Hello,

We sell pool care products under our own brand, through garden centres and online. Our customers keep asking for a small battery robotic pool cleaner for private pools up to 10 m long. It should clean floor, walls and waterline without a trailing cable. We would like you to design it and have it made under contract, 30,000 a year.

One charge must give 2 hours of cleaning, and a recharge may take 7 hours. Please keep the battery within 100 Wh, the limit for simpler shipping. The cleaner works down to 3 m (IP68) in chlorinated or salt water of 5 to 35 °C, and often dries in full sun.

It should hold back grains of 0.2 mm and take at least 2.5 litres of dirt, up to 0.5 kg wet. Owners empty it without tools. Parts that wear against the pool should change with an ordinary screwdriver.

Many owners are older, so it may weigh 8.5 kg dry at most. They lift it out with one hand while it is still full of water, a pull of 175 N. Held like that, it should let most of its water go within 15 seconds and keep the dirt. It has to stand in a poolside locker of 450 x 450 mm, 300 mm high inside. The standard 12 mm test finger must not reach any fast-turning blade.

It will retail at about €600, so we need it at €170 or less ex works, packed with its charger.

We understand that you work with a general contract manufacturer: machining, sheet metal, casting, plastics and rubber processing, tube work, finishing and electronics assembly, with the usual catalogue and subcontract suppliers.

Could you send us a concept with your reasoning?

Kind regards,
Product management, pool care

---

**1. What the pool asks**

- Energy: 100 Wh over 2 h allows 50 W for everything.
- Depth: 3 m of water presses with 30 kPa.
- Lifting: 175 N is 17.8 kg, so a 7.5 kg cleaner brings up about 10 litres of water.
- Walls: the cleaner must press itself on and carry its own weight there by friction.

**2. Holding on to a wall**

A heavy cleaner slides down and a buoyant one leaves the floor. Two foam floats above the dry box and two steel bars low in the tail trim it to about 3 N in water, an estimate to be tested. One pump blows out through the top, so its reaction presses the cleaner on.

I aim at 13.2 m³/h. The grille leaves about 1,700 mm² open: 3.7 kg/s x 2.2 m/s = 8 N. Friction must then reach 3/8, about 0.4, with the basket empty. Half a kilo of wet sand, at about 2 kg/l, adds 2.5 N in water: 5.5/8 = 0.7. If the tracks don't grip wet tiles that well, they need a softer grade or a stronger jet before release.

The pump motor gives 0.1 N m at 2,800 rpm, or 29 W. The water takes 3.7 l/s x 5 kPa = 18 W, so the impeller must reach 63 %, and more by what the two shaft seals rub away; the flow is to be measured. Axial load is about 5 kPa x 2,300 mm² = 11.5 N, light work for the motor's two 608 bearings, each rated at about 1,370 N static.

**3. Tracks instead of four wheels**

The hull runs 10 mm above the floor, for suction. On four wheels 221 mm apart, and 67 mm in radius, it would ground on any hump tighter than (110.5² - 67² + 57²) / (2 x 10) = 550 mm radius. Tracks, with two rollers on each lower run, carry it over and give a long contact on walls. They are TPU loops with 45 ribs outside and lugs inside that sit in pockets of both wheels. Each is moulded 0.6 mm short at either end, so it goes on stretched.

**4. The basket behind the dry box**

Stacked on the dry box, whose cover ends 111.5 mm above the floor, the basket would rise by 88 mm and lift the 222 mm lid to 310 mm, over the locker's 300. So the box lies in front and the basket stands behind it, reaching down to 24 mm above the floor.

Water enters a 150 x 25 mm slot at about 1 m/s (0.8 m/s with the pump slowed on the floor), lifts a silicone flap and leaves through 180 micron mesh. Windows in four walls and the cover give about 0.065 m².

**5. One motor a side for track and brush**

Separate brush motors would add two motors, two drivers and two shaft seals. The price decides against them. Each 100 rpm gearmotor turns an 18-tooth pinion in a 74-tooth ring inside the front wheel. A 20-tooth brush gear runs in the same ring.

- Wheel: 100 x 18/74 = 24.3 rpm. With 21 lugs at 18.4 mm, that is 9.4 m/min.
- Brush: 24.3 x 74/20 = 90 rpm. The fins pass the floor faster than the cleaner travels, and sweep backward.
- Torque: the wheel has 2 N m rated, 4.5 N m peak. An estimated 0.3 N m on each brush half costs 0.3 x 74/20 = 1.1 N m. The remaining 0.9 N m pulls 0.9/0.062 = 15 N a side, against 3 N of weight in water.
- Teeth: 4.5 N m / 55.5 mm = 81 N. Pinion and ring overlap by 6.8 mm, so in acetal at module 1.5 that is 81/(6.8 x 1.5 x 0.31) = 26 MPa at peak.
- Hubs: with half the dry weight on one, 37 N / (9.5 x 26.9 mm) = 0.14 MPa, acetal on stainless steel.

**6. Three shafts through a dry wall**

Magnetic couplings would need no rubbing seals, but three of them cost too much. I use lip seals: one on each drive shaft, and two on the pump's with grease between them. Seals are the wearing choice. Once worn, they let salt water into the box, and on bare lithium cells that is a fire risk, as the pack stays live even when all else is off. So it is bought in a watertight case with a gas vent. Two pins under the main board end 2 mm above the box's floor, and when they are wet the controller stops drives and charging. The floor's ribs can hold a small leak away from them, but each lift by the handle tips it to the rear, where they stand; how small a leak they find is to be tested. The battery's plug on the board stays live, so the cased pack is to be tested plugged in, in salt water.

The gearmotors are screwed to steel plates that the cover shuts in, so no motor screw passes the wall. An anodised aluminium mount carries the pump through the cover. It holds the seals in line with the shaft and leads heat into the water. A deep scratch in its anodising would be open to salt water.

The cover takes 0.224 x 0.129 m x 30 kPa = 870 N. Its ribs come to rest on piers in the box. Sixteen screws stand outside a silicone gasket.

**7. Letting water go and keeping the dirt**

The handle is at the front, so the tail hangs lowest. Sixteen slots there open 1,985 mm² under two flaps, which the pump draws shut and the water's weight opens. Air enters through the grille and through vents in deck, lid and handle. With about 0.17 m mean head, 0.6 x 1.8 m/s x 1,985 mm² gives 2.1 l/s, so 10 litres need about 5 s. With flaps on the vents (section 11) air enters by the grille alone, 0.11 m above the slots: 0.6 x 1.5 m/s x 1,985 mm² = 1.8 l/s for the half of the water above it, and half that rate on average for the rest, so 5/1.8 + 5/0.9 = 8 s. The inlet flap stays shut meanwhile.

**8. Battery, controls and cables**

Six 21700 cells give 22.2 V x 4.5 Ah = 99.9 Wh. In their case of 51 x 68 x 76.5 mm they stand between the gearmotors and lift out once the box is open. The mean draw is put at 46 W, 37 W of it the pump's. The brush load of section 5 and a climb against 1.5 N of weight a side add 6 W: each gearmotor then takes 0.5 A x (1.1 + 1.5 x 0.062)/2 = 0.3 A, not 0.16 A. Slowing the pump on the floor brings the mean to 43 W (section 11).

One flooded button moves a magnet over a Hall switch, so no moving part passes the panel. Two steel electrodes detect water. An ultrasonic sensor looks ahead from the nose, where brush and tracks meet a wall before it does. The charging socket sits under a screw cap on a tether.

Motor leads stay in the box. Two M12 connectors in its cover serve sensor and panel. The panel's cable is 0.4 m long, so the shell can lie beside the chassis while plugged in.

**9. Making it at 30,000 a year**

- Chassis, shell, deck, lid and handle: injection-moulded ASA, for weather, with draft on the drawn walls.
- Wheels, gears, latch, hinge arms: moulded acetal, for sliding and spring.
- Dry box and cover: moulded PC-ABS. One slide a side forms each seal seat in line with the motor's bore.
- Brush sleeves: moulded TPE, stretched over ASA cores.
- Flaps and box gasket: pressed silicone.
- Stub axles, 240,000 a year: turned from 316 bar and knurled. Motor plates: stamped. Electrodes: headed.
- Bought: motors, battery, sensor, shaft seals, connectors, bushes and screws.

**10. Assembly and service**

1. Fit board, gearmotors on their plates, drive seals and battery into the box.
2. Fit electrodes, connectors, relief valve and the pump with its mount to the cover. Close the box and test it with air through the relief valve's port.
3. Add impeller, duct and floats.
4. Fit flaps, ballast, axles, bushes, sensor and bezel to the chassis.
5. Snap in the brush on its hanger and push in its gears. Set the box in and push the pinions through their bushes, which lines the box up. Only then screw it down.
6. Set in the basket, plug the cables and screw on the built-up shell.
7. Add wheels, tracks and side covers.

To change the brush, the side covers, tracks and front wheels come off. That is slow, and it is the price of the shared gear ring. The panel is glued shut and changes as one unit.

**11. Check against the brief**

- 2 hours: met by estimate with a new, warm pack only. With that brush load and the full jet throughout, it would be 99.9/52 = 1.9 h. So on the floor, where its weight holds the cleaner down, the controller runs the pump 20 % slower, at 37 x 0.8³ = 19 W; walls keep the full jet. With an estimated half of the run on the floor, the mean is 52 - 18/2 = 43 W, for 99.9/43 = 2.3 h. That leaves 0.3 h for cold water, age and the charge held back at cut-off, losses still to be worked out. Run time and suction on the floor are to be tested.
- Recharge in 7 h: 4.5 h at 1 A plus the final taper; to be tested.
- 100 Wh: met, 99.9.
- Pools to 10 m: 9.4 m/min x 0.266 m of brush x 120 min = 300 m² of path. Coverage and the grip on wall and waterline are to be tested.
- IP68 at 3 m: to be tested.
- Water of 5 to 35 °C, chlorine, salt, sun: to be tested, the mount first.
- 0.2 mm grains: missed. The mesh holds them, at 0.18 mm, but seams and air vents let the pump draw some water past the filter. The seams need a soft seal and the vents flaps that open only outward, as wet mesh there could trap air and keep the cleaner afloat; filtering, sinking and draining are to be tested with both. To be worked out are room for the seal, as the lid lies only 0.2 mm above its ledge, a latch that presses it, and flaps soft enough to let the last air out.
- 2.5 litres: met, about 2.9 net of the inlet. Carrying 0.5 kg: to be tested.
- Emptying without tools: met, by latch, lid and lift-out basket.
- Wear parts by screwdriver: met for tracks and brush.
- 8.5 kg: specified at 7.5; to be weighed.
- Locker: met, 380 wide, 361 long, 238 high over the cap.
- 175 N lift: if two 3.5 mm screws carry it all, thread shear is 88 N / (π x 3.5 x 7.7 mm) = 1.0 MPa. The whole handle is to be tested.
- Draining in 15 s and keeping the dirt: to be tested.
- Test finger: met. The widest gaps are about 8.5 mm at the pump's guard and 9.1 mm in the grille.
- €170: not costed. Shared drives, lip seals and moulded parts serve it. The charger isn't among the parts yet; it must be chosen, and quoted with parts and packing.

**12. What is to be done next**

1. Test the cased pack and the leak pins in salt water; this holds up release.
2. Close the ways past the filter, for which the model that follows has neither seal nor flaps yet; this holds up release.
3. Measure the brush load, and the run time with the pump slowed on the floor; the 2 hours rest on both, so this holds up release too.
4. Measure the tracks' grip on wet tiles with 0.5 kg of wet sand in the basket; this holds up release as well.

design.py (build123d, millimetres) builds the pieces and their assembly, and ends with product, the parts list, where each made piece names the folder of its shop programs. Its other words: bodies: what moves as one, the first standing still; joins: how the copies of a body hold; joints: a tree, each at 0 in the pose drawn; after: joints that move first; holds_by: the pair that keeps a setting, or hand, or load; stops: copies that meet at the end of a range; couples: gears, screws, belts and cables; cables: drawn only; order: each copy with the way it comes from, and how far; show: about six seconds of the product at work; comes_out: pulls right out; slings: cloth or cord fast to two bodies; limbs: a latch, tab or flap that bends as part of its piece; yearly: how many are made in a year; spec: the ratings, loads, sizes and flows of such a product; turn: leaves its place by turning; drives: what moves each axis; tools: tool points with their payload. Part 1 of 4:

FILE: design.py
"""BWT myPOOL Quick: a cordless, tracked pool cleaner. x runs across it, y from the nose to the tail, z up from the floor."""

import functools
import math

from build123d import *


SIDES = (1, -1)  # right and left in the front view


def both(*points):
    """The points and their twins on the other side."""
    return [(s * x, *rest) for x, *rest in points for s in SIDES]


def polar(r, degrees):
    return r * math.cos(math.radians(degrees)), r * math.sin(math.radians(degrees))


# ---------------------------------------------------------------- axes
AXLE_Y, AXLE_Z = 110.5, 67  # both axles, ahead of and behind the middle
MODULE, RING_TEETH, PINION_TEETH, BRUSH_TEETH = 1.5, 74, 18, 20
BRUSH_R, BRUSH_Z = 41.2, 41  # over the fins as moulded, and the axis; stretched on its core the sleeve grows to 42.2, so the floor bends the fins by 1.2
BRUSH_Y = -AXLE_Y - math.sqrt((MODULE * (RING_TEETH - BRUSH_TEETH) / 2) ** 2 - (AXLE_Z - BRUSH_Z) ** 2)
MOTOR_Y = -AXLE_Y + MODULE * (RING_TEETH - PINION_TEETH) / 2  # level with the axles
PUMP_Y = 7.5
HINGE_X, HINGE_Y, HINGE_Z = 87, -60, 201
SENSOR_Z, SENSOR_D = 98.2, 18

# ---------------------------------------------------------------- skin
WALL, SEAM = 2.5, 0.3
SUCTION_GAP = 0.15  # where the pump would draw water past the filter, pieces lie closer than at a seam
HALF = 151.5  # of the body, between the tracks
RIM_Z, CORNER_Z = 80, 70.5  # the seam between chassis and shell, in the middle and at the corners
SEAT, LEDGE = 2.7, 5.2  # under the top: the ledge that deck, handle and lid lie on
# The flanks, nose and tail, in sections that fan round the front axle, run along the body, and fan round the rear axle.
# Each row: the y where its plane meets the axles' level, its angle from straight ahead, then points from the middle outward: across, and out from that level.
FLANK = [(-AXLE_Y, -8, (0, 40, 75, 100, 120, 136, 152, 164), (64.2, 64.2, 64.1, 64, 63.8, 63.6, 63.5, 63.4)),
         (-AXLE_Y, 10, (0, 40, 75, 100, 120, 136, 152, 164), (64.2, 64.2, 64.1, 64, 63.8, 63.6, 63.5, 63.4)),
         (-AXLE_Y, 28, (0, 40, 75, 100, 120, 136, 152, 164), (70.3, 70, 68.8, 67.3, 65.8, 64.6, 63.5, 62.8)),
         (-AXLE_Y, 44, (0, 40, 75, 100, 120, 136, 152, 164), (81.7, 81, 78, 73.5, 69.5, 66.3, 63.5, 61.8)),
         (-AXLE_Y, 59, (0, 42, 76, 100, 120, 136, 152, 164), (102, 100.5, 95, 85, 76, 69, 63.5, 60.5)),
         (-AXLE_Y, 73, (0, 47, 81, 101, 119, 135, 152, 164), (132, 129, 118, 100, 84, 72, 63.5, 59.5)),
         (-AXLE_Y, 86, (0, 55, 89, 105.5, 120, 135, 152, 164), (162, 158, 140, 115, 92, 75.5, 63.5, 59)),
         (-92, 90, (0, 64, 101, 114, 125, 137, 152, 164), (185, 181, 160, 130, 101, 78, 63.5, 58.5)),
         (-55, 90, (0, 74, 112, 122, 129, 139, 152, 164), (195, 192, 172, 137, 106, 80, 63.5, 58)),
         (-10, 90, (0, 77, 115, 124, 131, 140, 152, 164), (197, 194, 175, 139, 106, 80, 63.5, 58)),
         (40, 90, (0, 77, 115, 124, 131, 140, 152, 164), (197, 194, 175, 139, 106, 80, 63.5, 58)),
         (88, 90, (0, 77, 115, 124, 131, 140, 152, 164), (195, 192, 173, 137, 105, 80, 63.5, 58)),
         (AXLE_Y, 95, (0, 77, 114, 124, 131, 140, 152, 164), (185, 182, 165, 132, 102, 79, 63.5, 58)),
         (AXLE_Y, 110, (0, 73, 108, 123, 131, 140, 152, 164), (152.5, 151, 141.5, 118.5, 95.5, 77, 63.5, 58.5)),  # the tail
         (AXLE_Y, 124, (0, 64, 100, 119, 131, 141, 152, 164), (108.2, 107.7, 105, 97, 85, 73, 63.5, 59)),
         (AXLE_Y, 139, (0, 54, 90, 113, 128, 140, 152, 164), (82, 81.8, 81, 78.5, 74, 69, 63.5, 60)),
         (AXLE_Y, 154, (0, 45, 80, 105, 123, 138, 152, 164), (69.6, 69.5, 69.2, 68.4, 67, 65.4, 63.5, 62)),
         (AXLE_Y, 170, (0, 40, 75, 100, 120, 136, 152, 164), (64.5, 64.5, 64.3, 64, 63.8, 63.6, 63.5, 63.4)),
         (AXLE_Y, 188, (0, 40, 75, 100, 120, 136, 152, 164), (64.5, 64.5, 64.3, 64, 63.8, 63.6, 63.5, 63.4))]
# The top: y, height in the middle, the half width at which its shoulder falls away, and the radius of its crown.
TOP = [(-200, 88, 78, 500), (-170, 141, 80, 500), (-140, 183, 86, 500), (-110, 205, 96, 520), (-80, 216, 106, 560), (-50, 220, 112, 620), (-20, 221.3, 114.5, 640), (10, 221.8, 115, 630),
       (40, 221.8, 115, 600), (70, 220.6, 115, 560), (100, 216.8, 115, 520), (130, 207.5, 115, 500), (160, 192.5, 115, 500), (190, 172, 115, 500)]
SHOULDER = [(0, 0), (0.3, 0), (0.6, 0), (0.82, 0), (0.94, 0), (1.02, 0.4), (1.1, 2.4), (1.3, 9), (1.6, 16), (2.2, 20)]  # share of that half width, drop
SHOULDER_R, CREASE_R, RIDGE_R = 3, 1.5, 1  # the blends: between top and flanks, round the funnel, along the handle's ridge and the panel's top
DECK_SIDE = [(92, -122), (100, -99), (107, -75), (111.3, -55), (113.8, -30), (115, 5)]  # the seam beside deck and lid, in plan
LID_HALF, LID_REAR, LID_R = 115, 160.5, 15
LID_FRONT = [(0, -35), (11, -33.5), (21, -29), (29, -24.6), (38, -23), (60, -21.5), (84, -19.5), (112, -16), (125, -14)]  # in plan
# The handle: its outer face in arches across y, its ridge in plan, and the funnel from its front crease to the mouth of the pocket.
HOOD = [(-96, ((0, 217.5), (29, 216.8), (53, 215.3), (69, 212.8), (81, 206.5), (98, 192), (125, 166))),
        (-112, ((0, 214.5), (29, 213.8), (52, 212.5), (67, 210), (78, 204.3), (95, 191), (125, 164))),
        (-128, ((0, 211.2), (27, 210.6), (48, 209.3), (61, 206.3), (73, 199.5), (92, 186.8), (125, 161))),
        (-144, ((0, 207), (24, 206), (42, 203.5), (54, 198.5), (66, 189.5), (86, 174.5), (125, 146))),
        (-162, ((0, 203), (21, 201), (36, 195), (47, 185), (59, 172), (80, 151), (125, 111)))]
RIDGE = [(0, -102), (35, -102.7), (58, -104), (70, -106.5), (79, -111), (91.5, -121.5), (101.5, -130.5)]
HOOD_FOOT = (87.5, -157)  # where its legs end on the nose, in plan
HOOD_Z = 150  # its seam across the funnel
MOUTH_Y, MOUTH_Z, MOUTH_TILT = -138, 135, 11
MOUTH = [(0, 0), (27, 0.7), (51, 3), (64, 8), (68.8, 15), (68, 25), (64.5, 39), (57.5, 57), (49, 66), (33, 70.2), (0, 71.1)]  # across, and up its plane
CREASE = [(0, -169, 124.8), (29, -169, 125.3), (58, -167, 128.5), (78, -162.5, 138), (86.4, -156, 152), (83.8, -149, 167), (77, -139, 182), (67, -130, 200), (56, -126, 208.3), (35, -124.5, 210.8), (0, -124, 211.4)]
FUNNEL_WALL = Vector(0, 2.7, -1.9)  # from the funnel's face to its back
PANEL_Z, PANEL_Y, BUTTON_X, CAP_X = 221, -55, -43.5, 42.5
PANEL_TOP = [(0, -80), (20, -79.5), (36, -77.8), (51, -73), (59.5, -65), (62, -55), (59, -44.5), (52, -38), (43, -36), (30, -37.7), (15, -42), (0, -44)]
PANEL_FOOT = [(0, -83.5), (20, -83), (37, -81), (53, -75.5), (62, -66.5), (64, -55), (60, -44), (52.5, -37.4), (43, -35.3), (30, -37), (15, -41.3), (0, -43.3)]

# ---------------------------------------------------------------- chassis
FRAME = 3.5  # its wall
FLOOR_Z, END_Y, NOSE_R = 10, 173.8, 54
TAIL_SLOPE, TAIL_REACH, TAIL_R = 40, 63, (28, 58)  # the tail rises inside the tracks, which it stands on when it takes a wall: slope, distance from the axle, blends to floor and rear
SIDE_X, BOSS_X = 139, 156.5  # outer face of the side walls; the ends of their bosses
TUNNEL_R, TUNNEL_X, TUNNEL_Z = 45, 136, 42
SHELL_SCREWS, SHELL_SCREW_Z = both((145, -90), (145, 0), (145, 88)), 117
INLET, SPIGOT_WALL, SPIGOT_Z = (-75, 75, 74, 99), 2.7, 34
INLET_SEAL_Z, LIP_Z, LIP_T, LIP_REACH, SOCKET_REACH = 25, 30.5, 0.8, 6.3, 5.9  # the lip on the spigot and the basket's socket round it, out from the inlet
DRAIN_X, DRAIN_Y, DRAIN_SLOT, DRAIN_PITCH, DRAIN_SLOTS = 48, 118, (7, 18), 9, 8  # at the tail, which hangs lowest from the handle
DRAIN_PEGS = [(x, -13) for x in (-30, 0, 30)]
BALLAST_X, BALLAST_Y, BALLAST_Z, BALLAST, BALLAST_HOLES = 124, 90, 24.5, (16, 80, 10), (-28, 28)
WELL, WELL_TOP = (110, 50, 155.5), 124  # the basket's well: half width, front and rear
BEZEL = [(37.2, 81.4, 4), (42.3, 87.3, 3.5), (20.3, 116, 12.7)]  # its foot, right half
BROW_R, BROW_Z = 22, 87.3  # the seam flares up to the bezel, and the chassis follows it so high
BEZEL_Y, BEZEL_BACK, SENSOR_Y, SENSOR_L = -175, -170, -174.7, 17.5  # the tracks meet a wall first, and the bezel shields the sensor's face
BEZEL_SCREWS, RETAINER_Y = both((21, 95)), -163
HANGER_T, HANGER_TAB, COLLAR_H = 3, 20, 58  # the tab stands in a collar on the tunnel's roof, so high over the brush's axis
# ---------------------------------------------------------------- running gear
TRACK_X, TRACK_W, TRACK_R, BELT, RIB = 153, 35.5, 60, 3, 4
LUGS, RIBS, LUG_H = 21, 45, 3  # round a wheel, round a track
STRETCH = 0.6  # the track is moulded so much shorter at each end, and has the wheels' own radius
WHEEL_X, WHEEL_W, WEB_Z, WHEEL_WALL, GEAR_W, BACKLASH = 154, 32, 12.2, 3, 8, 0.25
HUB_PLAY, HUB_FLOAT = 0.2, 0.3  # round the axle, and at each end
ROLLER_Y, ROLLER_R = 26, 22  # two road rollers on each lower run
ROLLER_Z = AXLE_Z - TRACK_R + ROLLER_R
AXLES = [(-AXLE_Y, AXLE_Z), (AXLE_Y, AXLE_Z), (-ROLLER_Y, ROLLER_Z), (ROLLER_Y, ROLLER_Z)]
AXLE_D, AXLE_L, AXLE_CHAMFER, AXLE_THREAD = 10, 45, 0.6, 10
AXLE_SEAT, AXLE_TIP = BOSS_X - SIDE_X, 9.5  # the journal is turned to the draft of the bore that runs on it
COVER_R, COVER_X, COVER_T = 59.3, 187.2, 3
PINION_X, HEX, PLAY, THRUST = 119.5, 10, 0.3, 0.5  # a gear's hub stands proud of its teeth, and only that can touch the wheel
BUSH, BUSH_FLANGE = (14, 16, 17), (22, 1)  # flanged bushes to ISO 3547 carry pinions and brush gears: bore, outside, length
JOURNAL_D, GEAR_X, GEARS = BUSH[0] - 0.2, BOSS_X + 0.5, [(MOTOR_Y, AXLE_Z), (BRUSH_Y, BRUSH_Z)]
BRUSH_X, BRUSH_L, CORE_L, CORE_D, SLEEVE_BORE, SLEEVE_D, TRUNNION_D = 2, 131, 133.6, 42, 39.5, 48, 10
BRUSH_SHANK = GEAR_X - (BRUSH_X + CORE_L + 0.4)
FIN_ROWS, FIN_T, FIN_LEAD, FIN_GAP, FIN_START, FIN_FACING = 22, 1.6, 44, 9.5, 20, 29
# ---------------------------------------------------------------- motor box
BOX, BOX_R, BOX_Z0, BOX_Z1, BOX_WALL, FLANGE = (-112, 112, -92, 37), 7, 16, 108, 3.5, 11
BOX_TOP = BOX_Z1 + BOX_WALL
BOX_SCREWS = [(x, y) for x in (-96, -48, 0, 48, 96) for y in (BOX[2] - 7.3, BOX[3] + 7.3)] + both(*((BOX[1] + 7.3, y) for y in (-84, -27.5, 29)))
BOX_FEET = both((78, -76), (80, 10))
MOTOR_SEAT_X, MOTOR_PLATE, MOTOR_PLATE_T = 107, (17.5, 18, 33), 3  # the plate on each motor's face: its half width, and its reach below and above the shaft
MOTOR_X, MOTOR_PCD, MOTOR_D, MOTOR_PILOT = MOTOR_SEAT_X - MOTOR_PLATE_T, 31, 34.4, 12
MOTOR_HOLES, MOTOR_HOLE, COUNTERSINK = [polar(MOTOR_PCD / 2, 45 + 90 * k) for k in range(4)], 3.4, 6.9  # for M3 to ISO 10642
SHAFT_D, SHAFT_FLATS, SHAFT_L = 6, 4.5, 30
BOX_RIBS, BULKHEAD_Y, RIB_Z = (42, 78), -48.2, 96  # the cover's ribs reach down to RIB_Z, and stand on the bulkheads' piers under water
DRIVE_SEAL, INNER_SEAL, PUMP_SEAL = (6, 16, 7), (8, 16, 7), (8, 18, 7)  # the pump's shaft has two, with grease between them
BATTERY, BATTERY_Y, BATTERY_PAD, PAD_STOP = (51, 68, 76.5), -52.8, (40, 56, 4), 99  # in its watertight case it stands between the motors, and lifts straight out; the cover's ribs end at PAD_STOP over its pad
ELECTRODE, ELECTRODE_BOSS = (3, 6, 18, 1.6), 6  # shank, head, length, height of the head; on bosses, they stand clear of a film of water
MAIN_BOARD, MAIN_AT, MAIN_HOLES = (74, 78), (-66, -7, 51), [(-32.5, -34.5), (-32.5, 34.5), (32.5, 34.5), (32.5, 4)]
MAIN_PLUGS = {"Battery plug": (24, -32, 4, 3.96), "Left motor plug": (-17, -33, 6, 2.5), "Right motor plug": (3.5, -33, 6, 2.5), "Pump plug": (30, 20, 3, 2.5), "Panel plug": (-10, 33.5, 8, 2.5),
              "Sensor plug": (-31.5, 18, 4, 2.5), "Electrode plug": (-31.5, 3, 2, 2.5)}  # place, ways, pitch
LEAK_PINS, LEAK_L = [(9, 33), (15, 33)], MAIN_AT[2] - BOX_Z0 - BOX_WALL - 2  # under the main board, near the box's rear wall; they end 2 above its floor
PUMP_Z, PUMP_HOLES, PUMP_SHAFT_D, PUMP_SHAFT_FLAT, PUMP_SHAFT_L = 96, both((20, 20), (20, -20)), 8, 7, 63
PUMP_FLANGE, PUMP_PILOT, MOUNT_T, MOUNT_HUB, MOUNT_H, MOUNT_NECK = 48.6, 22, 3, 28, 31, 12  # the pump's mount leads the motor's heat through the cover into the water
MOUNT_RING, MOUNT_GROOVE, MOUNT_GROOVE_Z = (24.5, 2), (24.9, 2.7), 9.5
SEAL_Z = (15.5, 23)  # the shoulders of its two seals
DUCT_Z, DUCT_POSTS, DUCT_R, GRILLE_Z, IMPELLER_Z = 138, both((28.5, 28.5), (28.5, -28.5)), 27, 215, 143
GUARD_VANES, GUARD_R = 20, (31, 36)  # 8 between them keeps a finger from the impeller
PANEL_PORT, SENSOR_PORT, RELIEF_PORT, ELECTRODES = (-60, -30), (-60, -70), (60, -30), [(-95, -66), (-95, -34)]
PORTS, MOUNT_D, RING_GROOVE = [PANEL_PORT, SENSOR_PORT, RELIEF_PORT], 16, 1.15  # sockets with an M16 x 1.5 mounting thread, on O-rings of 1.5
FLOAT, FLOAT_X, FLOAT_Y, FLOAT_PEGS = (62, 46, 58), 80, 11, (-16, 16)  # they leave it about 3 N of weight in water, against 8 N from the jet
# ---------------------------------------------------------------- top
DECK_CUPS = both((99, -29, 197), (88, -90, 191))  # the screws' places in the shell
HOOD_CUPS = both((81, -123, 179), (88, -136, 163))
LINER_SCREWS, SHELF_Z, LINER_BACK = both((22, -122)), 127, -84.2
LINER = [(-2, 70.6, -1), (9, 63.8, 5), (18.5, 57.6, 11.5), (28, 54, 20.5), (35.5, 51.5, 33), (39.5, 49, 52)]  # depth behind the mouth, half width, floor
LINER_SECTION = [(0, 0), (0.39, 0.7), (0.74, 3), (0.93, 8), (1, 16), (1.006, 30), (1.01, 55), (1.016, 95)]
# The grip lines the mouth behind the handle: its arch, then for each depth how far the arch draws in at the sides and at the crown, and its wall in that plane.
ARCH = [(0, 71.1), (33, 70.2), (49, 66), (57.5, 57), (64.5, 39), (68, 25), (70.3, 9)]
GRIP = [(3, 0.8, 0, 3.3), (9, 4.6, 5.8, 3), (15, 7.4, 8.9, 2.6), (21, 8.4, 9.5, 2.6)]
GRIP_SEAM = [(-4, 14.4), (0, 15), (7.5, 17.7), (15.5, 24.5), (21, 35)]  # where its cheeks meet the liner: depth, and up the mouth's plane
GRIP_BACK, GRIP_KEEL, GRIP_SCREWS = 61.5, 2.5, both((30, -111.5, 200.5))  # the half width of its back, and the radius that the fingers close round
OPENING_X, OPENING_Y, LEDGE_W = 73.5, -16, 4
TAB_HALF, TAB_Y, CATCH_Y, CATCH_Z = 22, 173, LID_REAR - LEDGE_W, 172  # the lid's finger tab and the catch under it
KEY_HALF, KEY_Y, KEY_Z = 9, 171.5, (166, 181.5)  # the latch's key in the tail
ARM_ROWS, ARM_EAR, ARM_END, ARM_Z, ARM_R, ARM_FOOT = (-6, 24), 9, 90, 205, (46, 56), 3.5
ARM_SCREWS = both(*((HINGE_X + s * ARM_EAR, y) for y in ARM_ROWS for s in SIDES))
LATCH_SCREWS, LATCH_Z, LATCH_HEEL = both((8, 134)), 193.5, 122
POD_Z, TRAY_Z, POD_EARS, POD_GLAND = 198, 189, both((63.5, -76), (63.5, -34.5)), (-44, PANEL_Y)
POD_LAP, EAR_T = 6.5, 2  # the tray is glued so far into the panel, and the screws pass the ears of both
WELL_FLOOR, WELL_DRAFT, WELL_Z, BUTTON_D = 30.5, 9.5, 207, 23.5
BUTTON_Z, BUTTON_TRAVEL, MAGNET, GLAND_SEAL = 214.3, 2.5, (5, 2), 1  # the floor of the button's well; the gland's seal as squeezed
PANEL_BOARD, PANEL_BOARD_Z, PANEL_HOLES = [(-59.5, -61), (-51, -71), (-32, -77), (21.5, -77), (21.5, -47), (-20, -47), (-36, -40), (-50, -40), (-59.5, -49)], 209, [(-24.5, -51), (17.5, -61)]
POD_PLUG, CHARGE_PLUG = (-8, -56), (9, -54)
LIGHT_R, LIGHT_Y, LIGHT_BARS = 66, -53.5, [(-15.7, -8), (-4.4, 4.4), (8, 15.7)]  # degrees on an arc, between the middles of their round ends
LAMPS_X, LAMP_Y, LAMP = (-19.4, -6.9, 5.6, 19.4), -69.7, (5.6, 4.8)  # three cleaning modes and the radio; their windows are plain, without symbols
CAP_D, CAP_Z, CAP_H, CAP_THREAD, STUD_D, STUD_HEAD = 29.4, 212.2, 20.3, 24, 7, 13.5
CAP_PITCH, CAP_THREADED, CAP_BORE, CAP_BORED, CAP_CORE, CAP_FLOOR = 1.5, 10, 22.4, 12.7, 21.8, CAP_H - 2.6
SOCKET_KEY = 12.8  # two keys in the well reach so near the socket's axis, and take the cap's torque
CAP_SEAL, CAP_GAP, NECK = (24.2, 28, 1.5), 1.2, 7  # the ring between cap and collar, as cut and as squeezed; the socket's neck in the cap
TETHER_X, TETHER_TAIL = 70.5, 25
# ---------------------------------------------------------------- basket
BASKET, BASKET_R, BASKET_Z, BASKET_TOP, BASKET_TILT, BASKET_WALL, BASKET_DRAFT = (-108.5, 108.5, 49.5, 152), 10, 24, 185, 12, 2, 1.2
CHIMNEY_Z, FLAP_PEGS, MESH_T = 58, (-55, 0, 55), 0.5
FLAP_T, FLAP_HINGE, FLAP_RIB, FLAP_RIBS, FLAP_RIB_PITCH = 1.2, 7, (2, 21.5, 3), 13, 12  # the inlet flap bends between its pegs and its ribs; a rib's width, length and height
BAIL_X, TONGUE_W, TONGUE_DOWN, TONGUE_T = 48, 18, 4.6, 2.4  # the cover's two tongues lie behind the legs of its handle
CLIP_Y, CLIP_W, CLIP_T, CLIP_DOWN, CLIP_L, CLIP_GRIP = -53.5, 26, 1.5, 17, 30, 2  # its clip, outside the front wall; from the middle of the rim
BIG, SMALL = 3.5, 2.9  # thread-forming screws


# ---------------------------------------------------------------- plain shapes
X, Y, Z = Vector(1, 0, 0), Vector(0, 1, 0), Vector(0, 0, 1)


def tan(degrees):
    return math.tan(math.radians(degrees))


def slab(x0, x1, y0, y1, z0, z1):
    return Solid.make_box(abs(x1 - x0), abs(y1 - y0), abs(z1 - z0), Plane((min(x0, x1), min(y0, y1), min(z0, z1))))


def rod(at, way, d, length, draft=0.0):
    """A round boss, pin or hole from a point; it narrows by its draft on the way."""
    plane = Plane(at, z_dir=way)
    return Solid.make_cone(d / 2, d / 2 - length * tan(draft), length, plane) if draft else Solid.make_cylinder(d / 2, length, plane)


def oblong(x0, x1, y0, y1, r, z, grow=0.0):
    """A rectangle with round corners at a height."""
    face = Face.make_rect(abs(x1 - x0) + 2 * grow, abs(y1 - y0) + 2 * grow, Plane(((x0 + x1) / 2, (y0 + y1) / 2, z)))
    return (face.fillet_2d(r + grow, face.vertices()) if r else face).outer_wire()


def pad(x0, x1, y0, y1, z0, z1, r=0.0, draft=0.0):
    """A block, rib or pocket from z0 to z1; it narrows by its draft on the way."""
    if not draft:
        return Solid.extrude(Face(oblong(x0, x1, y0, y1, r, z0)), Z * (z1 - z0))
    return Solid.make_loft([oblong(x0, x1, y0, y1, r, z0), oblong(x0, x1, y0, y1, r, z1, -abs(z1 - z0) * tan(draft))], ruled=True)


def outline(points, plane=Plane.XY):
    """A closed outline through (u, v), or (u, v, r) where the corner is round."""
    spots = [plane.from_local_coords(Vector(*p[:2])) for p in points]
    face = Face(Wire.make_polygon(spots))
    for spot, p in zip(spots, points):
        if len(p) > 2:
            face = face.fillet_2d(p[2], [min(face.vertices(), key=lambda v: (Vector(v) - spot).length)])
    return face.outer_wire()


def across(x):
    """The plane of a side view (y, z) at x."""
    return Plane.YZ.offset(x)


def ahead(y):
    """The plane of a front view (x, z) at y."""
    return Plane.XZ.offset(-y)


def prism(wire, way):
    return Solid.extrude(Face(wire), way)


def whole(half):
    """A row of points from the middle outward, completed to both sides."""
    return [(-p[0], *p[1:]) for p in half[:0:-1]] + list(half)


def loop(half):
    """Half of a closed curve, from the middle to the middle, completed."""
    return list(half) + [(-p[0], *p[1:]) for p in half[-2:0:-1]]


def closed(points):
    """A smooth closed curve in two halves, through points from its middle."""
    points, n = [Vector(p) for p in points], len(points) // 2
    ways = [(points[1] - points[-1]) / 2, (points[n + 1] - points[n - 1]) / 2]
    return Wire([Edge.make_spline(half, ends, parameters=list(range(n + 1)), scale=False) for half, ends in ((points[:n + 1], ways), (points[n:] + points[:1], ways[::-1]))])


def grown(points, by):
    """A curve in plan, moved to the right of its way."""
    ways = [(Vector(points[min(k + 1, len(points) - 1)]) - Vector(points[max(k - 1, 0)])).normalized() for k in range(len(points))]
    return [(p[0] + w.Y * by, p[1] - w.X * by) for p, w in zip(points, ways)]


def between(table, at):
    """The row of a table at a value of its first column, on a smooth curve."""
    k = max(0, min(len(table) - 2, sum(row[0] <= at for row in table) - 1))
    a, b, before, after = table[k], table[k + 1], table[max(k - 1, 0)], table[min(k + 2, len(table) - 1)]
    h = b[0] - a[0]
    t = (at - a[0]) / h
    return [(1 + 2 * t) * (1 - t) ** 2 * a[i] + t * t * (3 - 2 * t) * b[i] + h * t * (1 - t) * ((1 - t) * (b[i] - before[i]) / (b[0] - before[0]) - t * (after[i] - a[i]) / (after[0] - a[0])) for i in range(1, len(a))]


# ---------------------------------------------------------------- sculpted bodies
def sunk(planes, rows, wall):
    """Rows of points, each in its plane, moved by a wall's thickness to the right of their way, square to the face that they span."""
    grid = [[plane.from_local_coords(Vector(p)) for p in row] for plane, row in zip(planes, rows)]

    def rate(line, k):
        if 0 < k < len(line) - 1:
            a, b = line[k] - line[k - 1], line[k + 1] - line[k]
            return a.normalized() * b.length + b.normalized() * a.length
        return line[1] - line[0] if k == 0 else line[k] - line[k - 1]

    def moved(i, j):
        along = rate(grid[i], j)
        normal, inward = along.cross(rate([row[j] for row in grid], i)).normalized(), along.cross(planes[i].z_dir).normalized()
        return grid[i][j] + inward * (wall / abs(normal.dot(inward)))

    return [[moved(i, j) for j in range(len(rows[0]))] for i in range(len(rows))]


def sculpted(planes, rows, wall, back, spacing=None):
    """A smooth body through rows of points; each section is shut by a straight line at the height back."""
    sections = []
    for plane, points in zip(planes, sunk(planes, rows, wall)):
        ends = [plane.from_local_coords(Vector(plane.to_local_coords(p).X, back)) for p in (points[-1], points[0])]
        corners = [points[-1], *ends, points[0]]
        sections.append(Wire([Edge.make_spline(points, parameters=spacing or list(range(len(points)))), *(Edge.make_line(a, b) for a, b in zip(corners, corners[1:]))]))
    return Solid.make_loft(sections)


@functools.cache
def flank_rows():
    planes, rows = [], []
    for k in range(2 * len(FLANK) - 1):
        y, angle, *rest = between([(i, y, angle, *xs, *rs) for i, (y, angle, xs, rs) in enumerate(FLANK)], k / 2)
        ahead_by, up = polar(1, angle)
        planes.append(Plane((0, y, AXLE_Z), x_dir=X, z_dir=X.cross(Vector(0, -ahead_by, up))))
        rows.append(whole(list(zip(rest[:8], rest[8:]))))
    return planes, rows


@functools.cache
def flanks(wall=0.0):
    """Nose, flanks and tail, a wall's thickness under the skin."""
    return sculpted(*flank_rows(), wall, 30 - 2 * wall)


@functools.cache
def top(wall=0.0):
    """All that lies under the crowned top, or a wall's thickness under it."""
    rows = [whole([(share * half, z - min(share * half, 150) ** 2 / (2 * crown) - drop) for share, drop in SHOULDER]) for _, z, half, crown in TOP]
    return sculpted([ahead(y) for y, *_ in TOP], rows, wall, -10 - wall, [share for share, _ in whole(SHOULDER)])


def top_z(x, y):
    z, _, crown = between(TOP, y)
    return z - x * x / (2 * crown)


@functools.cache
def hood(wall=0.0):
    return sculpted([ahead(y) for y, _ in HOOD], [whole(row) for _, row in HOOD], wall, 90 - wall)


def mouth(depth=0.0):
    """The plane of the handle's mouth, or one behind it."""
    return Plane((0, MOUTH_Y, MOUTH_Z), x_dir=X, z_dir=(0, *polar(1, 180 - MOUTH_TILT))).offset(-depth)


FUNNEL_FRONT = Plane((0, -190, 118), x_dir=X, z_dir=(0, *polar(1, 147.5)))


@functools.cache
def funnel(share=0.0, depth=0.0, throat=0.0):
    """The funnel in front of the mouth, drawn on to a depth behind it and moved by a share of its wall; a throat runs on straight from there."""
    def rim(plane):
        inner, outer = [mouth().from_local_coords(Vector(p)) for p in loop(MOUTH)], [Vector(p) for p in loop(CREASE)]
        return [a + (b - a) * ((plane.origin - a).dot(plane.z_dir) / (b - a).dot(plane.z_dir)) + FUNNEL_WALL * share for a, b in zip(inner, outer)]

    rims = [[p - Y * 60 for p in rim(FUNNEL_FRONT)], rim(FUNNEL_FRONT), rim(mouth(depth))]
    return Solid.make_loft([closed(r) for r in rims + [[p + Y * throat for p in rims[-1]]] * bool(throat)], ruled=True)


def lid_plan(grow=0.0):
    """All that lies behind the lid's front edge."""
    edge = [Vector(*p, 140) for p in grown(whole(LID_FRONT), grow)]
    corners = [edge[-1], Vector(edge[-1].X, 200, 140), Vector(edge[0].X, 200, 140), edge[0]]
    return prism(Wire([Edge.make_spline(edge), *(Edge.make_line(a, b) for a, b in zip(corners, corners[1:]))]), Z * 110)


@functools.cache
def hood_plan(grow=0.0, z0=HOOD_Z, draft=0.0):
    """The handle's plan, from its feet on the nose to its ridge."""
    def plan(grow, z):
        ridge = [Vector(*p, z) for p in grown(whole(RIDGE), -grow)]
        ridge[0], ridge[-1] = (Vector(s * (RIDGE[-1][0] + 1.45 * grow), RIDGE[-1][1] + 0.05 * grow, z) for s in (-1, 1))
        foot = [Vector(HOOD_FOOT[0] + 1.13 * grow, HOOD_FOOT[1], z), Vector(60, -175 - grow, z)]
        corners = [ridge[-1], *foot, *(Vector(-p.X, p.Y, z) for p in foot[::-1]), ridge[0]]
        return Wire([Edge.make_spline(ridge, parameters=[p[0] for p in whole(RIDGE)]), *(Edge.make_line(a, b) for a, b in zip(corners, corners[1:]))])

    return Solid.make_loft([plan(grow, z0), plan(grow - 90 * tan(draft), z0 + 90)], ruled=True) if draft else prism(plan(grow, z0), Z * 90)


@functools.cache
def deck_plan(grow=0.0, z0=HOOD_Z):
    """The plan of deck and lid together."""
    side = [Vector(*p, z0) for p in grown([(87, -134), *DECK_SIDE, (LID_HALF, 40)], grow)]
    x, y, r = LID_HALF + grow, LID_REAR + grow, LID_R + grow
    u, v = polar(r, 45)
    right = [Edge.make_spline(side), Edge.make_line(side[-1], (x, y - r, z0)), Edge.make_three_point_arc((x, y - r, z0), (x - r + u, y - r + v, z0), (x - r, y, z0))]
    ends = [Edge.make_line((x - r, y, z0), (r - x, y, z0)), Edge.make_line(side[0], (-side[0].X, side[0].Y, z0))]
    return prism(Wire([*right, *(e.mirror(Plane.YZ) for e in right), *ends]), Z * 90)


@functools.cache
def swing(grow=0.0):
    """What the lid's front edge sweeps round its hinge."""
    edge = [Vector(x, HINGE_Y, HINGE_Z + math.hypot(y - HINGE_Y, top_z(x, y) - HINGE_Z) + grow) for x, y in whole(LID_FRONT)]
    edge = [Vector(p.X, HINGE_Y, 2 * HINGE_Z - p.Z) for p in edge]
    corners = [edge[-1], Vector(edge[-1].X, HINGE_Y, HINGE_Z), Vector(edge[0].X, HINGE_Y, HINGE_Z), edge[0]]
    return Solid.revolve(Face(Wire([Edge.make_spline(edge), *(Edge.make_line(a, b) for a, b in zip(corners, corners[1:]))])), 360, Axis((0, HINGE_Y, HINGE_Z), X))


def pilot(at, way, screw, depth):
    """The cored hole that a screw forms its thread in."""
    return rod(at, way, round(0.795 * screw, 2), depth, 0.55)


def post(x, y, z, way, screw, length):
    """A screw boss from its end face at z to the wall that carries it."""
    return rod((x, y, z), way, 2 * screw, length, -0.7)


def on_axle(side, x, y, z, degrees=0.0):
    """The place of a piece that turns about x: its z points outward, its x to the tail, or so many degrees up from there."""
    return Location(Plane((side * x, y, z), x_dir=(0, *polar(1, degrees)), z_dir=X * side))


def seam_line(lift, bottom):
    """What lies under the seam between chassis and shell, seen from the front."""
    half = [(124, RIM_Z + lift, 25), (143, CORNER_Z + lift, 12), (250, CORNER_Z + lift), (250, bottom)]
    return [(-p[0], *p[1:]) for p in half[::-1]] + half


def widened(corners, by):
    """A convex outline, given against the clock by its round corners, grown all round."""
    spots = [Vector(p[:2]) for p in corners]
    normals = [(b - a).normalized().cross(Z) for a, b in zip(spots, spots[1:] + spots[:1])]
    moved = [p + (m + n) * (by / (1 + m.dot(n))) for p, m, n in zip(spots, normals[-1:] + normals, normals)]
    return [(p.X, p.Y, r + by) for p, (*_, r) in zip(moved, corners)]


def bezel_line(grow=0.0):
    return widened(BEZEL + [(-x, z, r) for x, z, r in BEZEL[::-1]], grow)


def brow_line(lift, bottom):
    """What lies under the seam where it rises round the bezel."""
    _, (x0, z0, _), (x1, z1, r) = bezel_line(0.1 + lift)[:3]
    z = RIM_Z + lift - 0.05
    x = x0 + (x0 - x1) * (z0 - z) / (z1 - z0)
    half = [(x + BROW_R, bottom), (x + BROW_R, z), (x, z, BROW_R), (x1, z1, r)]
    return half + [(-p[0], *p[1:]) for p in half[::-1]]


# ---------------------------------------------------------------- chassis
def hull_line(wall, x, z=RIM_Z):
    """The chassis' side view, a wall's thickness inside it."""
    high, low = END_Y - wall + (z - RIM_Z) * tan(1), END_Y - wall - (RIM_Z - FLOOR_Z - wall) * tan(1)
    down, aft = polar(TAIL_REACH - wall, TAIL_SLOPE)
    heel = AXLE_Y + aft - (AXLE_Z - down - FLOOR_Z - wall) / tan(TAIL_SLOPE)
    rise = (low - heel) / (1 / tan(TAIL_SLOPE) - tan(1))
    tail = [(heel, FLOOR_Z + wall, TAIL_R[0] - wall), (low + rise * tan(1), FLOOR_Z + wall + rise, TAIL_R[1] - wall)]
    return outline([(-high, z), (-low, FLOOR_Z + wall, NOSE_R - wall), *tail, (high, z)], across(x))


def tunnel(wall, half):
    """The room of the brush, open below."""
    r = TUNNEL_R + wall
    (u, v), foot = polar(r, 1), r + (TUNNEL_Z + 5) * tan(1)
    arch = [Vector(-half, BRUSH_Y + y, TUNNEL_Z + z) for y, z in ((-foot, -TUNNEL_Z - 5), (-u, v), (0, r), (u, v), (foot, -TUNNEL_Z - 5))]
    return prism(Wire([Edge.make_line(*arch[:2]), Edge.make_three_point_arc(*arch[1:4]), Edge.make_line(*arch[3:]), Edge.make_line(arch[4], arch[0])]), X * 2 * half)


def notch(at, way, toward, d, length, reach):
    """A slot with a round end for a screw or a plug to lie in; it is open toward one side."""
    plane = Plane(at, x_dir=toward, z_dir=way)
    a, b, c = (plane.from_local_coords(Vector(*polar(d / 2, angle))) for angle in (92, 180, 268))
    far = [plane.from_local_coords(Vector(reach, s * (d / 2 + reach * tan(2)))) for s in SIDES]
    return prism(Wire([Edge.make_three_point_arc(a, b, c), Edge.make_line(c, far[1]), Edge.make_line(far[1], far[0]), Edge.make_line(far[0], a)]), plane.z_dir * length)


def round_inlet(reach, z0, z1, draft=0.0):
    """A block that stands so far out from the inlet."""
    x0, x1, y0, y1 = INLET
    return pad(x0 - reach, x1 + reach, y0 - reach, y1 + reach, z0, z1, 3.3 + reach, draft)


def make_chassis():
    inside = FLOOR_Z + FRAME
    under_shell = [between([tuple(p) for p in row[len(row) // 2:]], SIDE_X) for row in sunk(*flank_rows(), WALL + SUCTION_GAP)]
    under_shell = [Vector(-SIDE_X, y, z) for y, z in under_shell if z > RIM_Z - 4]
    feet = [under_shell[-1], *(Vector(-SIDE_X, p.Y, 60) for p in (under_shell[-1], under_shell[0])), under_shell[0]]
    brush_room = tunnel(0, 140) & pad(-TUNNEL_X - 0.6, TUNNEL_X + 0.6, -200, -80, -6, 95, draft=0.6)
    brush_room, roof = (body.fillet(r, [e for e in body.edges() if abs(e.center().X) > 130 and e.center().Z > 0]) for body, r in ((brush_room, 6), (tunnel(FRAME, SIDE_X), 6 + FRAME)))
    over_seam = slab(-160, 160, -180, 180, 60, 90) - prism(outline(seam_line(0, 50), ahead(-190)), Y * 380)
    with BuildPart() as room:
        add([prism(hull_line(FRAME, -140, 160), X * 280), over_seam])
        add(pad(-TUNNEL_X - 0.7, TUNNEL_X + 0.7, -200, 200, 161, 5, draft=0.55), mode=Mode.INTERSECT)
        add([roof, slab(-141, 141, -180, BRUSH_Y, 0, 70)], mode=Mode.SUBTRACT)
    with BuildPart() as chassis:
        add(prism(hull_line(0, -HALF), X * 2 * HALF))
        corners = over_seam - slab(-SIDE_X, SIDE_X, 3.5 - END_Y, END_Y - 3.5, 50, 95)
        add(corners.solids(), mode=Mode.SUBTRACT)
        add(prism(Wire([Edge.make_spline(under_shell), *(Edge.make_line(a, b) for a, b in zip(feet, feet[1:]))]), X * 2 * SIDE_X))  # the side walls, up to the shell
        add([room.part.solid(), brush_room], mode=Mode.SUBTRACT)
        brow = prism(outline(brow_line(0, RIM_Z - 1), ahead(-180)), Y * 12) - prism(outline(bezel_line(SUCTION_GAP), ahead(-181)), Y * 14)
        add(brow & pad(-80, 80, -END_Y, FRAME - END_Y, RIM_Z, BROW_Z, draft=1))
        add(pad(-3.2, 3.2, BEZEL_BACK - 2.2, BEZEL_BACK + 0.8, BEZEL[0][1] + 2, BEZEL[0][1] - 0.8, draft=2), mode=Mode.SUBTRACT)  # room for the scar of the bezel's gate
        for s in SIDES:  # behind the wheels
            wall, out = s * SIDE_X, X * s
            add(Solid.make_loft([hull_line(FRAME, wall, 150), hull_line(FRAME - 0.3, s * (HALF + 1), 150)], ruled=True), mode=Mode.SUBTRACT)
            seats = [*((y, z, AXLE_D - 0.09, BOSS_X) for y, z in AXLES), *((y, z, BUSH[1] - 0.08, BOSS_X - BUSH_FLANGE[1]) for y, z in GEARS)]
            add([rod((wall, y, z), out, round(d) + 6.8, end - SIDE_X, 0.7) for y, z, d, end in seats])
            side = Location(Plane((wall, 0, 0), x_dir=Y, z_dir=X))
            ribs = [(y - 1.1, y + 1.1, FLOOR_Z + 1, SHELL_SCREW_Z + 1) for y in (-AXLE_Y, -ROLLER_Y, ROLLER_Y, 70, AXLE_Y)] + [(-150, 150, AXLE_Z - 1.1, AXLE_Z + 1.1)]
            add([side * pad(*rib, 0, s * 11.5, draft=1) for rib in ribs] + [side * pad(-AXLE_Y - 3, AXLE_Y + 3, SHELL_SCREW_Z, SHELL_SCREW_Z + FRAME, 0, s * 12, draft=0.6)])
            add([rod((wall, y, z), out, d, 20) for y, z, d, _ in seats] + [rod((wall + s, y, z), -out, BUSH[0] + 0.6, 7) for y, z in GEARS], mode=Mode.SUBTRACT)
            add([rod((s * (end - 0.8), y, z), out, d - 0.01, 1.5, -35) for y, z, d, end in seats], mode=Mode.SUBTRACT)  # lead-ins
        add([notch((x, y, SHELL_SCREW_Z - 1), Z, X * x, BIG + 0.4, 5, 8) for x, y in SHELL_SCREWS], mode=Mode.SUBTRACT)
        add([notch((x, y, AXLE_Z - 3), Z, X * x, 8.5, 6, 8) for x, y in SHELL_SCREWS] + [rod((x, y, FLOOR_Z - 1), Z, 8.5, 6) for x, y in SHELL_SCREWS], mode=Mode.SUBTRACT)  # for the driver
        # the floor: inlet, seats of the box, ballast and basket, and ribs
        x0, x1, y0, y1 = INLET
        add(round_inlet(SPIGOT_WALL, inside, SPIGOT_Z, 0.7))
        add([rod((x, y, inside), Z, 14, BOX_Z0 - inside, 3) for x, y in BOX_FEET])
        add([post(x, BALLAST_Y + y, BALLAST_Z, -Z, BIG, BALLAST_Z - inside) for x in (BALLAST_X, -BALLAST_X) for y in BALLAST_HOLES])
        add([pad(x - 0.9, x + 0.9, 46, 130, inside - 0.5, BASKET_Z, draft=1) for x in (-92, 92)])
        add([pad(x - 0.9, x + 0.9, -93, 44, inside, BOX_Z0 - 0.5, draft=1) for x in (-110, -55, 0, 55, 110)] + [pad(-136, 136, y - 0.9, y + 0.9, inside, BOX_Z0 - 0.5, draft=1) for y in (-50, -10, 40)])
        half, front, rear = WELL
        well = pad(-half - 3.3, half + 3.3, 0, rear + 3.3, FLOOR_Z, WELL_TOP, 14, 0.55) - pad(-half, half, -9, rear, WELL_TOP, FLOOR_Z, 10.5, 0.55)
        slots = [notch((-120, y, 58), X, Z, 11, 240, 70) for y in (90, 122)] + [notch((x, 140, 58), Y, Z, 11, 30, 70) for x in range(-75, 76, 30)]
        hull = prism(hull_line(FRAME - 0.5, -130, 160), X * 260)
        add((well & hull & pad(-130, 130, front - 1.2, 180, 0, WELL_TOP + 1, draft=0.55)) - slots)
        add([prism(outline([(s * 105.9, inside), (s * 106.2, 40), (s * 109, 46), (s * 111, 46), (s * 111, inside)], ahead(y - 0.9)), Y * 1.8) for s in SIDES for y in (76, 104)])
        add([prism(outline([(-162, 72), (-166, 88), (-169.3, 88), (-170.4, 81), (-170.5, 79.5), (-171.5, 79.4), (-171.5, 77)], across(x - 2)), X * 4) & pad(x - 1.1, x + 1.1, -180, 180, 70, 90, draft=0.6) - tunnel(1, 140) for x in (-105, -60, 60, 105)])
        add([prism(outline([(164, 31), (166, 88), (169.3, 88), (170.4, 81), (170.5, 79.5), (171.8, 79.4), (171.5, 50)], across(x - 2)), X * 4) & pad(x - 1.3, x + 1.3, -180, 180, 30, 90, draft=0.6) & hull for x in (-105, -60, 60, 105)])
        add(pad(x0 - 0.2, x1 + 0.2, y0 - 0.2, y1 + 0.2, FLOOR_Z - 1, 35, 3.5, 0.7), mode=Mode.SUBTRACT)
        add([rod((x, y, FLOOR_Z - 1), Z, 8.4, 4.5, 3) for x, y in BOX_FEET] + [rod((x, y, FLOOR_Z), Z, BIG + 0.4, 8) for x, y in BOX_FEET], mode=Mode.SUBTRACT)
        add([pilot((x, BALLAST_Y + y, BALLAST_Z), -Z, BIG, 11.3) for x in (BALLAST_X, -BALLAST_X) for y in BALLAST_HOLES], mode=Mode.SUBTRACT)
        with BuildSketch(Plane.XY.offset(FLOOR_Z)):
            with Locations(*both((DRAIN_X, DRAIN_Y))):
                with GridLocations(DRAIN_PITCH, 0, DRAIN_SLOTS, 1):
                    RectangleRounded(*DRAIN_SLOT, 1.5)
            with Locations(*both(*((DRAIN_X + x, DRAIN_Y + y) for x, y in DRAIN_PEGS))):
                Circle(1.6)
        extrude(amount=FRAME, mode=Mode.SUBTRACT)
        # on the brush's roof: the wall that holds sensor and bezel, and the hanger's collar
        add(pad(-30, 30, RETAINER_Y, RETAINER_Y + FRAME, 82.8, 104))
        add([notch((0, RETAINER_Y - 1, SENSOR_Z), Y, Z, SENSOR_D + 0.4, 5, 10)] + [notch((x, RETAINER_Y - 1, z), Y, Z, SMALL + 0.3, 5, 12) for x, z in BEZEL_SCREWS], mode=Mode.SUBTRACT)
        x, y0, y1 = HANGER_T / 2 + 0.15, BRUSH_Y - 0.15, BRUSH_Y + HANGER_TAB + 0.15
        add(pad(-x - WALL, x + WALL, y0 - WALL, y1 + WALL, BRUSH_Z + COLLAR_H, 80, 1, -0.7) - tunnel(1, 140))
        add([slab(-x, x, y0, y1, 78, 88), pad(-x, x, y0, y1, 88, BRUSH_Z + COLLAR_H + 1, draft=-0.55)], mode=Mode.SUBTRACT)
    return chassis.part


def make_bezel():
    depth = RETAINER_Y - BEZEL_Y
    with BuildPart() as bezel:
        add(Solid.make_loft([outline(bezel_line(grow), ahead(y)) for grow, y in ((0, BEZEL_BACK), (-0.2, BEZEL_Y + 1.5), (-1.8, BEZEL_Y))], ruled=True))
        add(Solid.make_loft([outline(bezel_line(grow), ahead(y)) for grow, y in ((-2, BEZEL_BACK), (-2.7, BEZEL_Y + WALL))], ruled=True), mode=Mode.SUBTRACT)
        add([rod((x, RETAINER_Y, z), -Y, 2 * SMALL, depth - 2, -0.7) for x, z in BEZEL_SCREWS] + [rod((0, RETAINER_Y - 3, SENSOR_Z), -Y, SENSOR_D + 4, depth - 5, -0.7)])
        add([pilot((x, RETAINER_Y, z), -Y, SMALL, depth - WALL) for x, z in BEZEL_SCREWS] + [rod((0, BEZEL_Y - 1, SENSOR_Z), Y, SENSOR_D + 0.2, 14, -0.6)], mode=Mode.SUBTRACT)
    return bezel.part


def make_ballast():
    with BuildPart() as bar:
        Box(*BALLAST, align=(Align.CENTER, Align.CENTER, Align.MIN))
        with Locations(*((0, y, BALLAST[2]) for y in BALLAST_HOLES)):
            Hole(2.1)
    return bar.part


def peg(x, y, z, way, grip):
    """A rubber peg that is pulled through a hole of 3.2."""
    section = outline([(0, 0), (1.5, 0), (1.5, grip), (2.1, grip), (2.1, grip + 0.6), (0.9, grip + 3.5), (0, grip + 3.5)], Plane((x, y, z), x_dir=X, z_dir=X.cross(way)))
    return Solid.revolve(Face(section), 360, Axis((x, y, z), way))


def make_drain_flap():
    """It hangs under the floor on its row of pegs: the pump draws it shut, and the water's weight opens it."""
    with BuildPart() as flap:
        with BuildSketch():
            with Locations((0, -2.5)):
                RectangleRounded(DRAIN_PITCH * DRAIN_SLOTS + 4, DRAIN_SLOT[1] + 10, 4)
        extrude(amount=-1.2)
        add([peg(x, y, 0, Z, FRAME) for x, y in DRAIN_PEGS])
    return flap.part


def make_inlet_seal():
    """A sleeve on the inlet's spigot."""
    bore = SPIGOT_WALL - (INLET_SEAL_Z - FLOOR_Z - FRAME) * tan(0.7)
    with BuildPart() as seal:
        add([round_inlet(bore + 1.2, LIP_Z, INLET_SEAL_Z, 1), round_inlet(bore + 1.2, LIP_Z, SPIGOT_Z, 1), round_inlet(LIP_REACH, LIP_Z, LIP_Z + LIP_T)])
        add(round_inlet(bore, INLET_SEAL_Z, SPIGOT_Z, 0.7), mode=Mode.SUBTRACT)
    return seal.part


# ---------------------------------------------------------------- shell and top
@functools.cache
def recess(grow, depth):
    """The sunk field of deck, lid and handle."""
    return (deck_plan(grow) + hood_plan(grow) + pad(-TAB_HALF - grow, TAB_HALF + grow, 150, 190, HOOD_Z, HOOD_Z + 90)) - top(depth)


def shell_opening():
    x, y, r = LID_HALF - LEDGE_W, LID_REAR - LEDGE_W, LID_R - LEDGE_W
    half = [(OPENING_X, -141), (OPENING_X, OPENING_Y, 3), (x, OPENING_Y, 4), (x, y, r)]
    return prism(outline(half + [(-p[0], *p[1:]) for p in half[::-1]], Plane.XY.offset(HOOD_Z + 3)), Z * 90)


def key_notches():
    """For the latch's key and its web.."""
    return [pad(-KEY_HALF - 0.4, KEY_HALF + 0.4, KEY_Y - 5.5, 180, KEY_Z[0] - 2.5, 198, draft=-3.3), pad(-2, 2, 152, KEY_Y - 4, CATCH_Z - 1, 198, draft=-3.3)]

def make_shell():
    cups = DECK_CUPS + HOOD_CUPS
    with BuildPart() as room:
        add(flanks(WALL))
        add(top(WALL), mode=Mode.INTERSECT)
        add(funnel(1, 1.5), mode=Mode.SUBTRACT)
        add(recess(SEAM + WALL, LEDGE), mode=Mode.SUBTRACT)
        add([rod((x, y, z - WALL), Z, 12, 30, -1) for x, y, z in cups], mode=Mode.SUBTRACT)
        add([post(x, y, SHELL_SCREW_Z + FRAME, Z, BIG, 30) for x, y in SHELL_SCREWS], mode=Mode.SUBTRACT)
        add([pad(x - 12.7, x + 12.7, HINGE_Y - 4.4, HINGE_Y + 4.4, HINGE_Z - 4.5, 215, 2, -1) for x in (HINGE_X, -HINGE_X)], mode=Mode.SUBTRACT)
        add(pad(-14, 14, CATCH_Y - 1, CATCH_Y + 3.4, CATCH_Z, 195, draft=-1), mode=Mode.SUBTRACT)
    with BuildPart() as shell:
        add(flanks())
        add(slab(-HALF, HALF, -200, 200, 68, 240), mode=Mode.INTERSECT)
        add(top(), mode=Mode.INTERSECT)
        fillet(shell.edges().sort_by(SortBy.LENGTH)[-1], SHOULDER_R)
        add(funnel(), mode=Mode.SUBTRACT)
        fillet([e for e in shell.edges(Select.LAST) if e.position_at(0.5).Y < -160], CREASE_R)
        add(recess(SEAM, SEAT), mode=Mode.SUBTRACT)
        add(room.part, mode=Mode.SUBTRACT)
        add(prism(outline(seam_line(SUCTION_GAP, 50), ahead(-190)), Y * 380), mode=Mode.SUBTRACT)
        add(prism(outline(brow_line(SUCTION_GAP, 70), ahead(-185)), Y * 22), mode=Mode.SUBTRACT)
        add(Location(mouth(-0.2)) * slab(-OPENING_X, OPENING_X, -15, 90, 0, -9), mode=Mode.SUBTRACT)
        add(funnel(1.2, 1.5) & slab(-110, 110, -200, -100, HOOD_Z, 240), mode=Mode.SUBTRACT)
        add(shell_opening(), mode=Mode.SUBTRACT)
        add(prism(outline([(150, CATCH_Z - 1), (CATCH_Y, CATCH_Z - 1), (CATCH_Y, CATCH_Z + 1), (CATCH_Y + 2.6, 196), (150, 196)], across(-13)), X * 26), mode=Mode.SUBTRACT)  # the latch's way
        add(key_notches(), mode=Mode.SUBTRACT)
        add(prism(outline([(-140.9, 133.9), (-140.7, SHELF_Z - WALL), (-115, SHELF_Z - WALL), (-115, SHELF_Z), (-138.4, SHELF_Z), (-138.5, 133.9)], across(-30)), X * 60))  # the liner's shelf
        add(pad(-30, 30, -139, -130, SHELF_Z, 139, draft=-3.3) & slab(-35, 35, -138.5, -136, 133, 139), mode=Mode.SUBTRACT)
        add(slab(-8, 8, END_Y - 1.2, END_Y + 0.4, RIM_Z + SUCTION_GAP, RIM_Z + SUCTION_GAP + 2.6))  # the gate's land
        add([rod((x, y, z), Z, 7.6, 30, -1) for x, y, z in cups] + [rod((x, y, z - 3), Z, BIG + 0.4, 4) for x, y, z in cups], mode=Mode.SUBTRACT)
        add([rod((x, y, SHELF_Z - 3), Z, BIG + 0.4, 4) for x, y in LINER_SCREWS] + [pilot((x, y, SHELL_SCREW_Z + FRAME), Z, BIG, 10.7) for x, y in SHELL_SCREWS], mode=Mode.SUBTRACT)
        for x in (HINGE_X, -HINGE_X):
            add([notch((x - 10.3, HINGE_Y, HINGE_Z), X, Z, 4.2, 20.6, 15), slab(x - 4.3, x + 4.3, HINGE_Y - 6, OPENING_Y + 2, 190, 220)], mode=Mode.SUBTRACT)
    return shell.part


def panel_line(half, z, grow=0.0):
    points = loop(half)
    return closed([(*p, z) for p in grown([points[-1], *points, points[0]], grow)[1:-1]])


def make_deck():
    with BuildPart() as under:
        add(top(WALL))
        add([post(x, y, z, Z, BIG, 25) for x, y, z in DECK_CUPS] + [post(x, y, POD_Z + EAR_T, Z, BIG, 25) for x, y in POD_EARS], mode=Mode.SUBTRACT)
        add([pad(x - 1, x + 1, HINGE_Y - 1.8, HINGE_Y + 1.8, HINGE_Z + 2.15, 220, draft=-0.6) for x, in both((HINGE_X - 7.5,), (HINGE_X + 7.5,))], mode=Mode.SUBTRACT)  # on the hinge pins
    with BuildPart() as deck:
        add(deck_plan(-SEAM))
        add([hood_plan(SEAM, 140), slab(-130, 130, -140, RIDGE[-1][1], 140, 250), lid_plan(SEAM)], mode=Mode.SUBTRACT)
        add(top(), mode=Mode.INTERSECT)
        add(under.part + slab(-130, 130, -140, 0, 100, 172), mode=Mode.SUBTRACT)
        add(prism(panel_line(PANEL_FOOT, 190, SEAM), Z * 40), mode=Mode.SUBTRACT)
        with BuildSketch(Plane.XY.offset(200)):
            with Locations(*both((22, -87.3))):
                SlotOverall(6.4, 2.6)  # air vents
            with Locations((TETHER_X, PANEL_Y)):
                Rectangle(2.8, 5.4)
        extrude(amount=25, mode=Mode.SUBTRACT)
        add([pilot((x, y, z), Z, BIG, max(11.4, top_z(x, y) - WALL - z)) for x, y, z in DECK_CUPS] + [pilot((x, y, POD_Z + EAR_T), Z, BIG, top_z(x, y) - WALL - POD_Z - EAR_T) for x, y in POD_EARS], mode=Mode.SUBTRACT)
    return deck.part


def make_lid():
    with BuildPart() as under:
        add(top(WALL))
        add([post(x, y, ARM_Z, Z, SMALL, 20) for x, y in ARM_SCREWS] + [post(x, y, LATCH_Z, Z, SMALL, 20) for x, y in LATCH_SCREWS], mode=Mode.SUBTRACT)
        add(rod((0, PUMP_Y, GRILLE_Z + 0.5), Z, 2 * DUCT_R + 7.4, 6, -42), mode=Mode.SUBTRACT)
        ribs = [pad(x - 0.7, x + 0.7, -10, 150, 170, 225) for x in (-62, 62)] + [pad(-104, 104, y - 0.7, y + 0.7, 170, 225) for y in (46, 84, LATCH_HEEL)]
        add(ribs[0].fuse(*ribs[1:]) - top(WALL + 3), mode=Mode.SUBTRACT)
        add(pad(-10, 10, LATCH_HEEL - 0.8, LATCH_HEEL + 0.8, LATCH_Z, 215, draft=-0.55), mode=Mode.SUBTRACT)  # the latch's heel bears on it
    with BuildPart() as lid:
        add([deck_plan(-SEAM), pad(SEAM - TAB_HALF, TAB_HALF - SEAM, 150, TAB_Y, HOOD_Z, HOOD_Z + 90, 5)])
        add([swing(SEAM), slab(-130, 130, -140, HINGE_Y + 5, 140, 250), slab(-130, 130, -140, -15, 140, HINGE_Z)], mode=Mode.SUBTRACT)
        add(top(), mode=Mode.INTERSECT)
        add(under.part + slab(-130, 130, -140, 200, 100, 160), mode=Mode.SUBTRACT)
        with BuildSketch(ahead(PUMP_Y)):
            Polygon((0, 210), (DUCT_R + 1.5, 210), (DUCT_R + 1.5, 218.5), (DUCT_R + 9, 224), (0, 224), align=None)
        revolve(axis=Axis((0, PUMP_Y, 0), Z), mode=Mode.SUBTRACT)  # the outlet
        add([rod((x, y, 190), Z, 2.6, 40) for x, y in both((80.5, 95.5))], mode=Mode.SUBTRACT)  # air vents
        add([pilot((x, y, z), Z, SMALL, top_z(x, y) - 2.2 - z) for z, spots in ((ARM_Z, ARM_SCREWS), (LATCH_Z, LATCH_SCREWS)) for x, y in spots], mode=Mode.SUBTRACT)
    return lid.part


def make_hinge_arm():
    """About its pin."""
    (r0, r1), foot, leg = ARM_R, ARM_Z - HINGE_Z, -80
    with BuildPart() as arm:
        with BuildSketch():
            with BuildLine():
                CenterArc((0, 0), (r0 + r1) / 2, leg - 10, 13 - leg)
            trace(line_width=r1 - r0)
            Polygon((0, 3), (0, -3.5), (r0 + 3, -8.5), (r0 + 3, 3), align=None, rotation=leg)
            Polygon((r0 + 3, foot - 1), (r0 + 3, -13), (ARM_END - 3, foot - ARM_FOOT - 2), (ARM_END - 3, foot - 1), align=None)  # the web under its foot
        extrude(amount=2.15, both=True)
        add([rod((0, 0, 0), Z * s, 9, 4, 1) for s in SIDES] + [pad(r0, ARM_END, foot - ARM_FOOT - 0.06, foot + 0.06, 0, 14 * s, draft=0.55) for s in SIDES])
        add([notch((y - HINGE_Y, foot - 4, s * ARM_EAR), Y, Z * s, SMALL + 0.3, 6, 6) for y in ARM_ROWS for s in SIDES] + [rod((0, 0, -5), Z, 3.95, 10)], mode=Mode.SUBTRACT)
    return arm.part
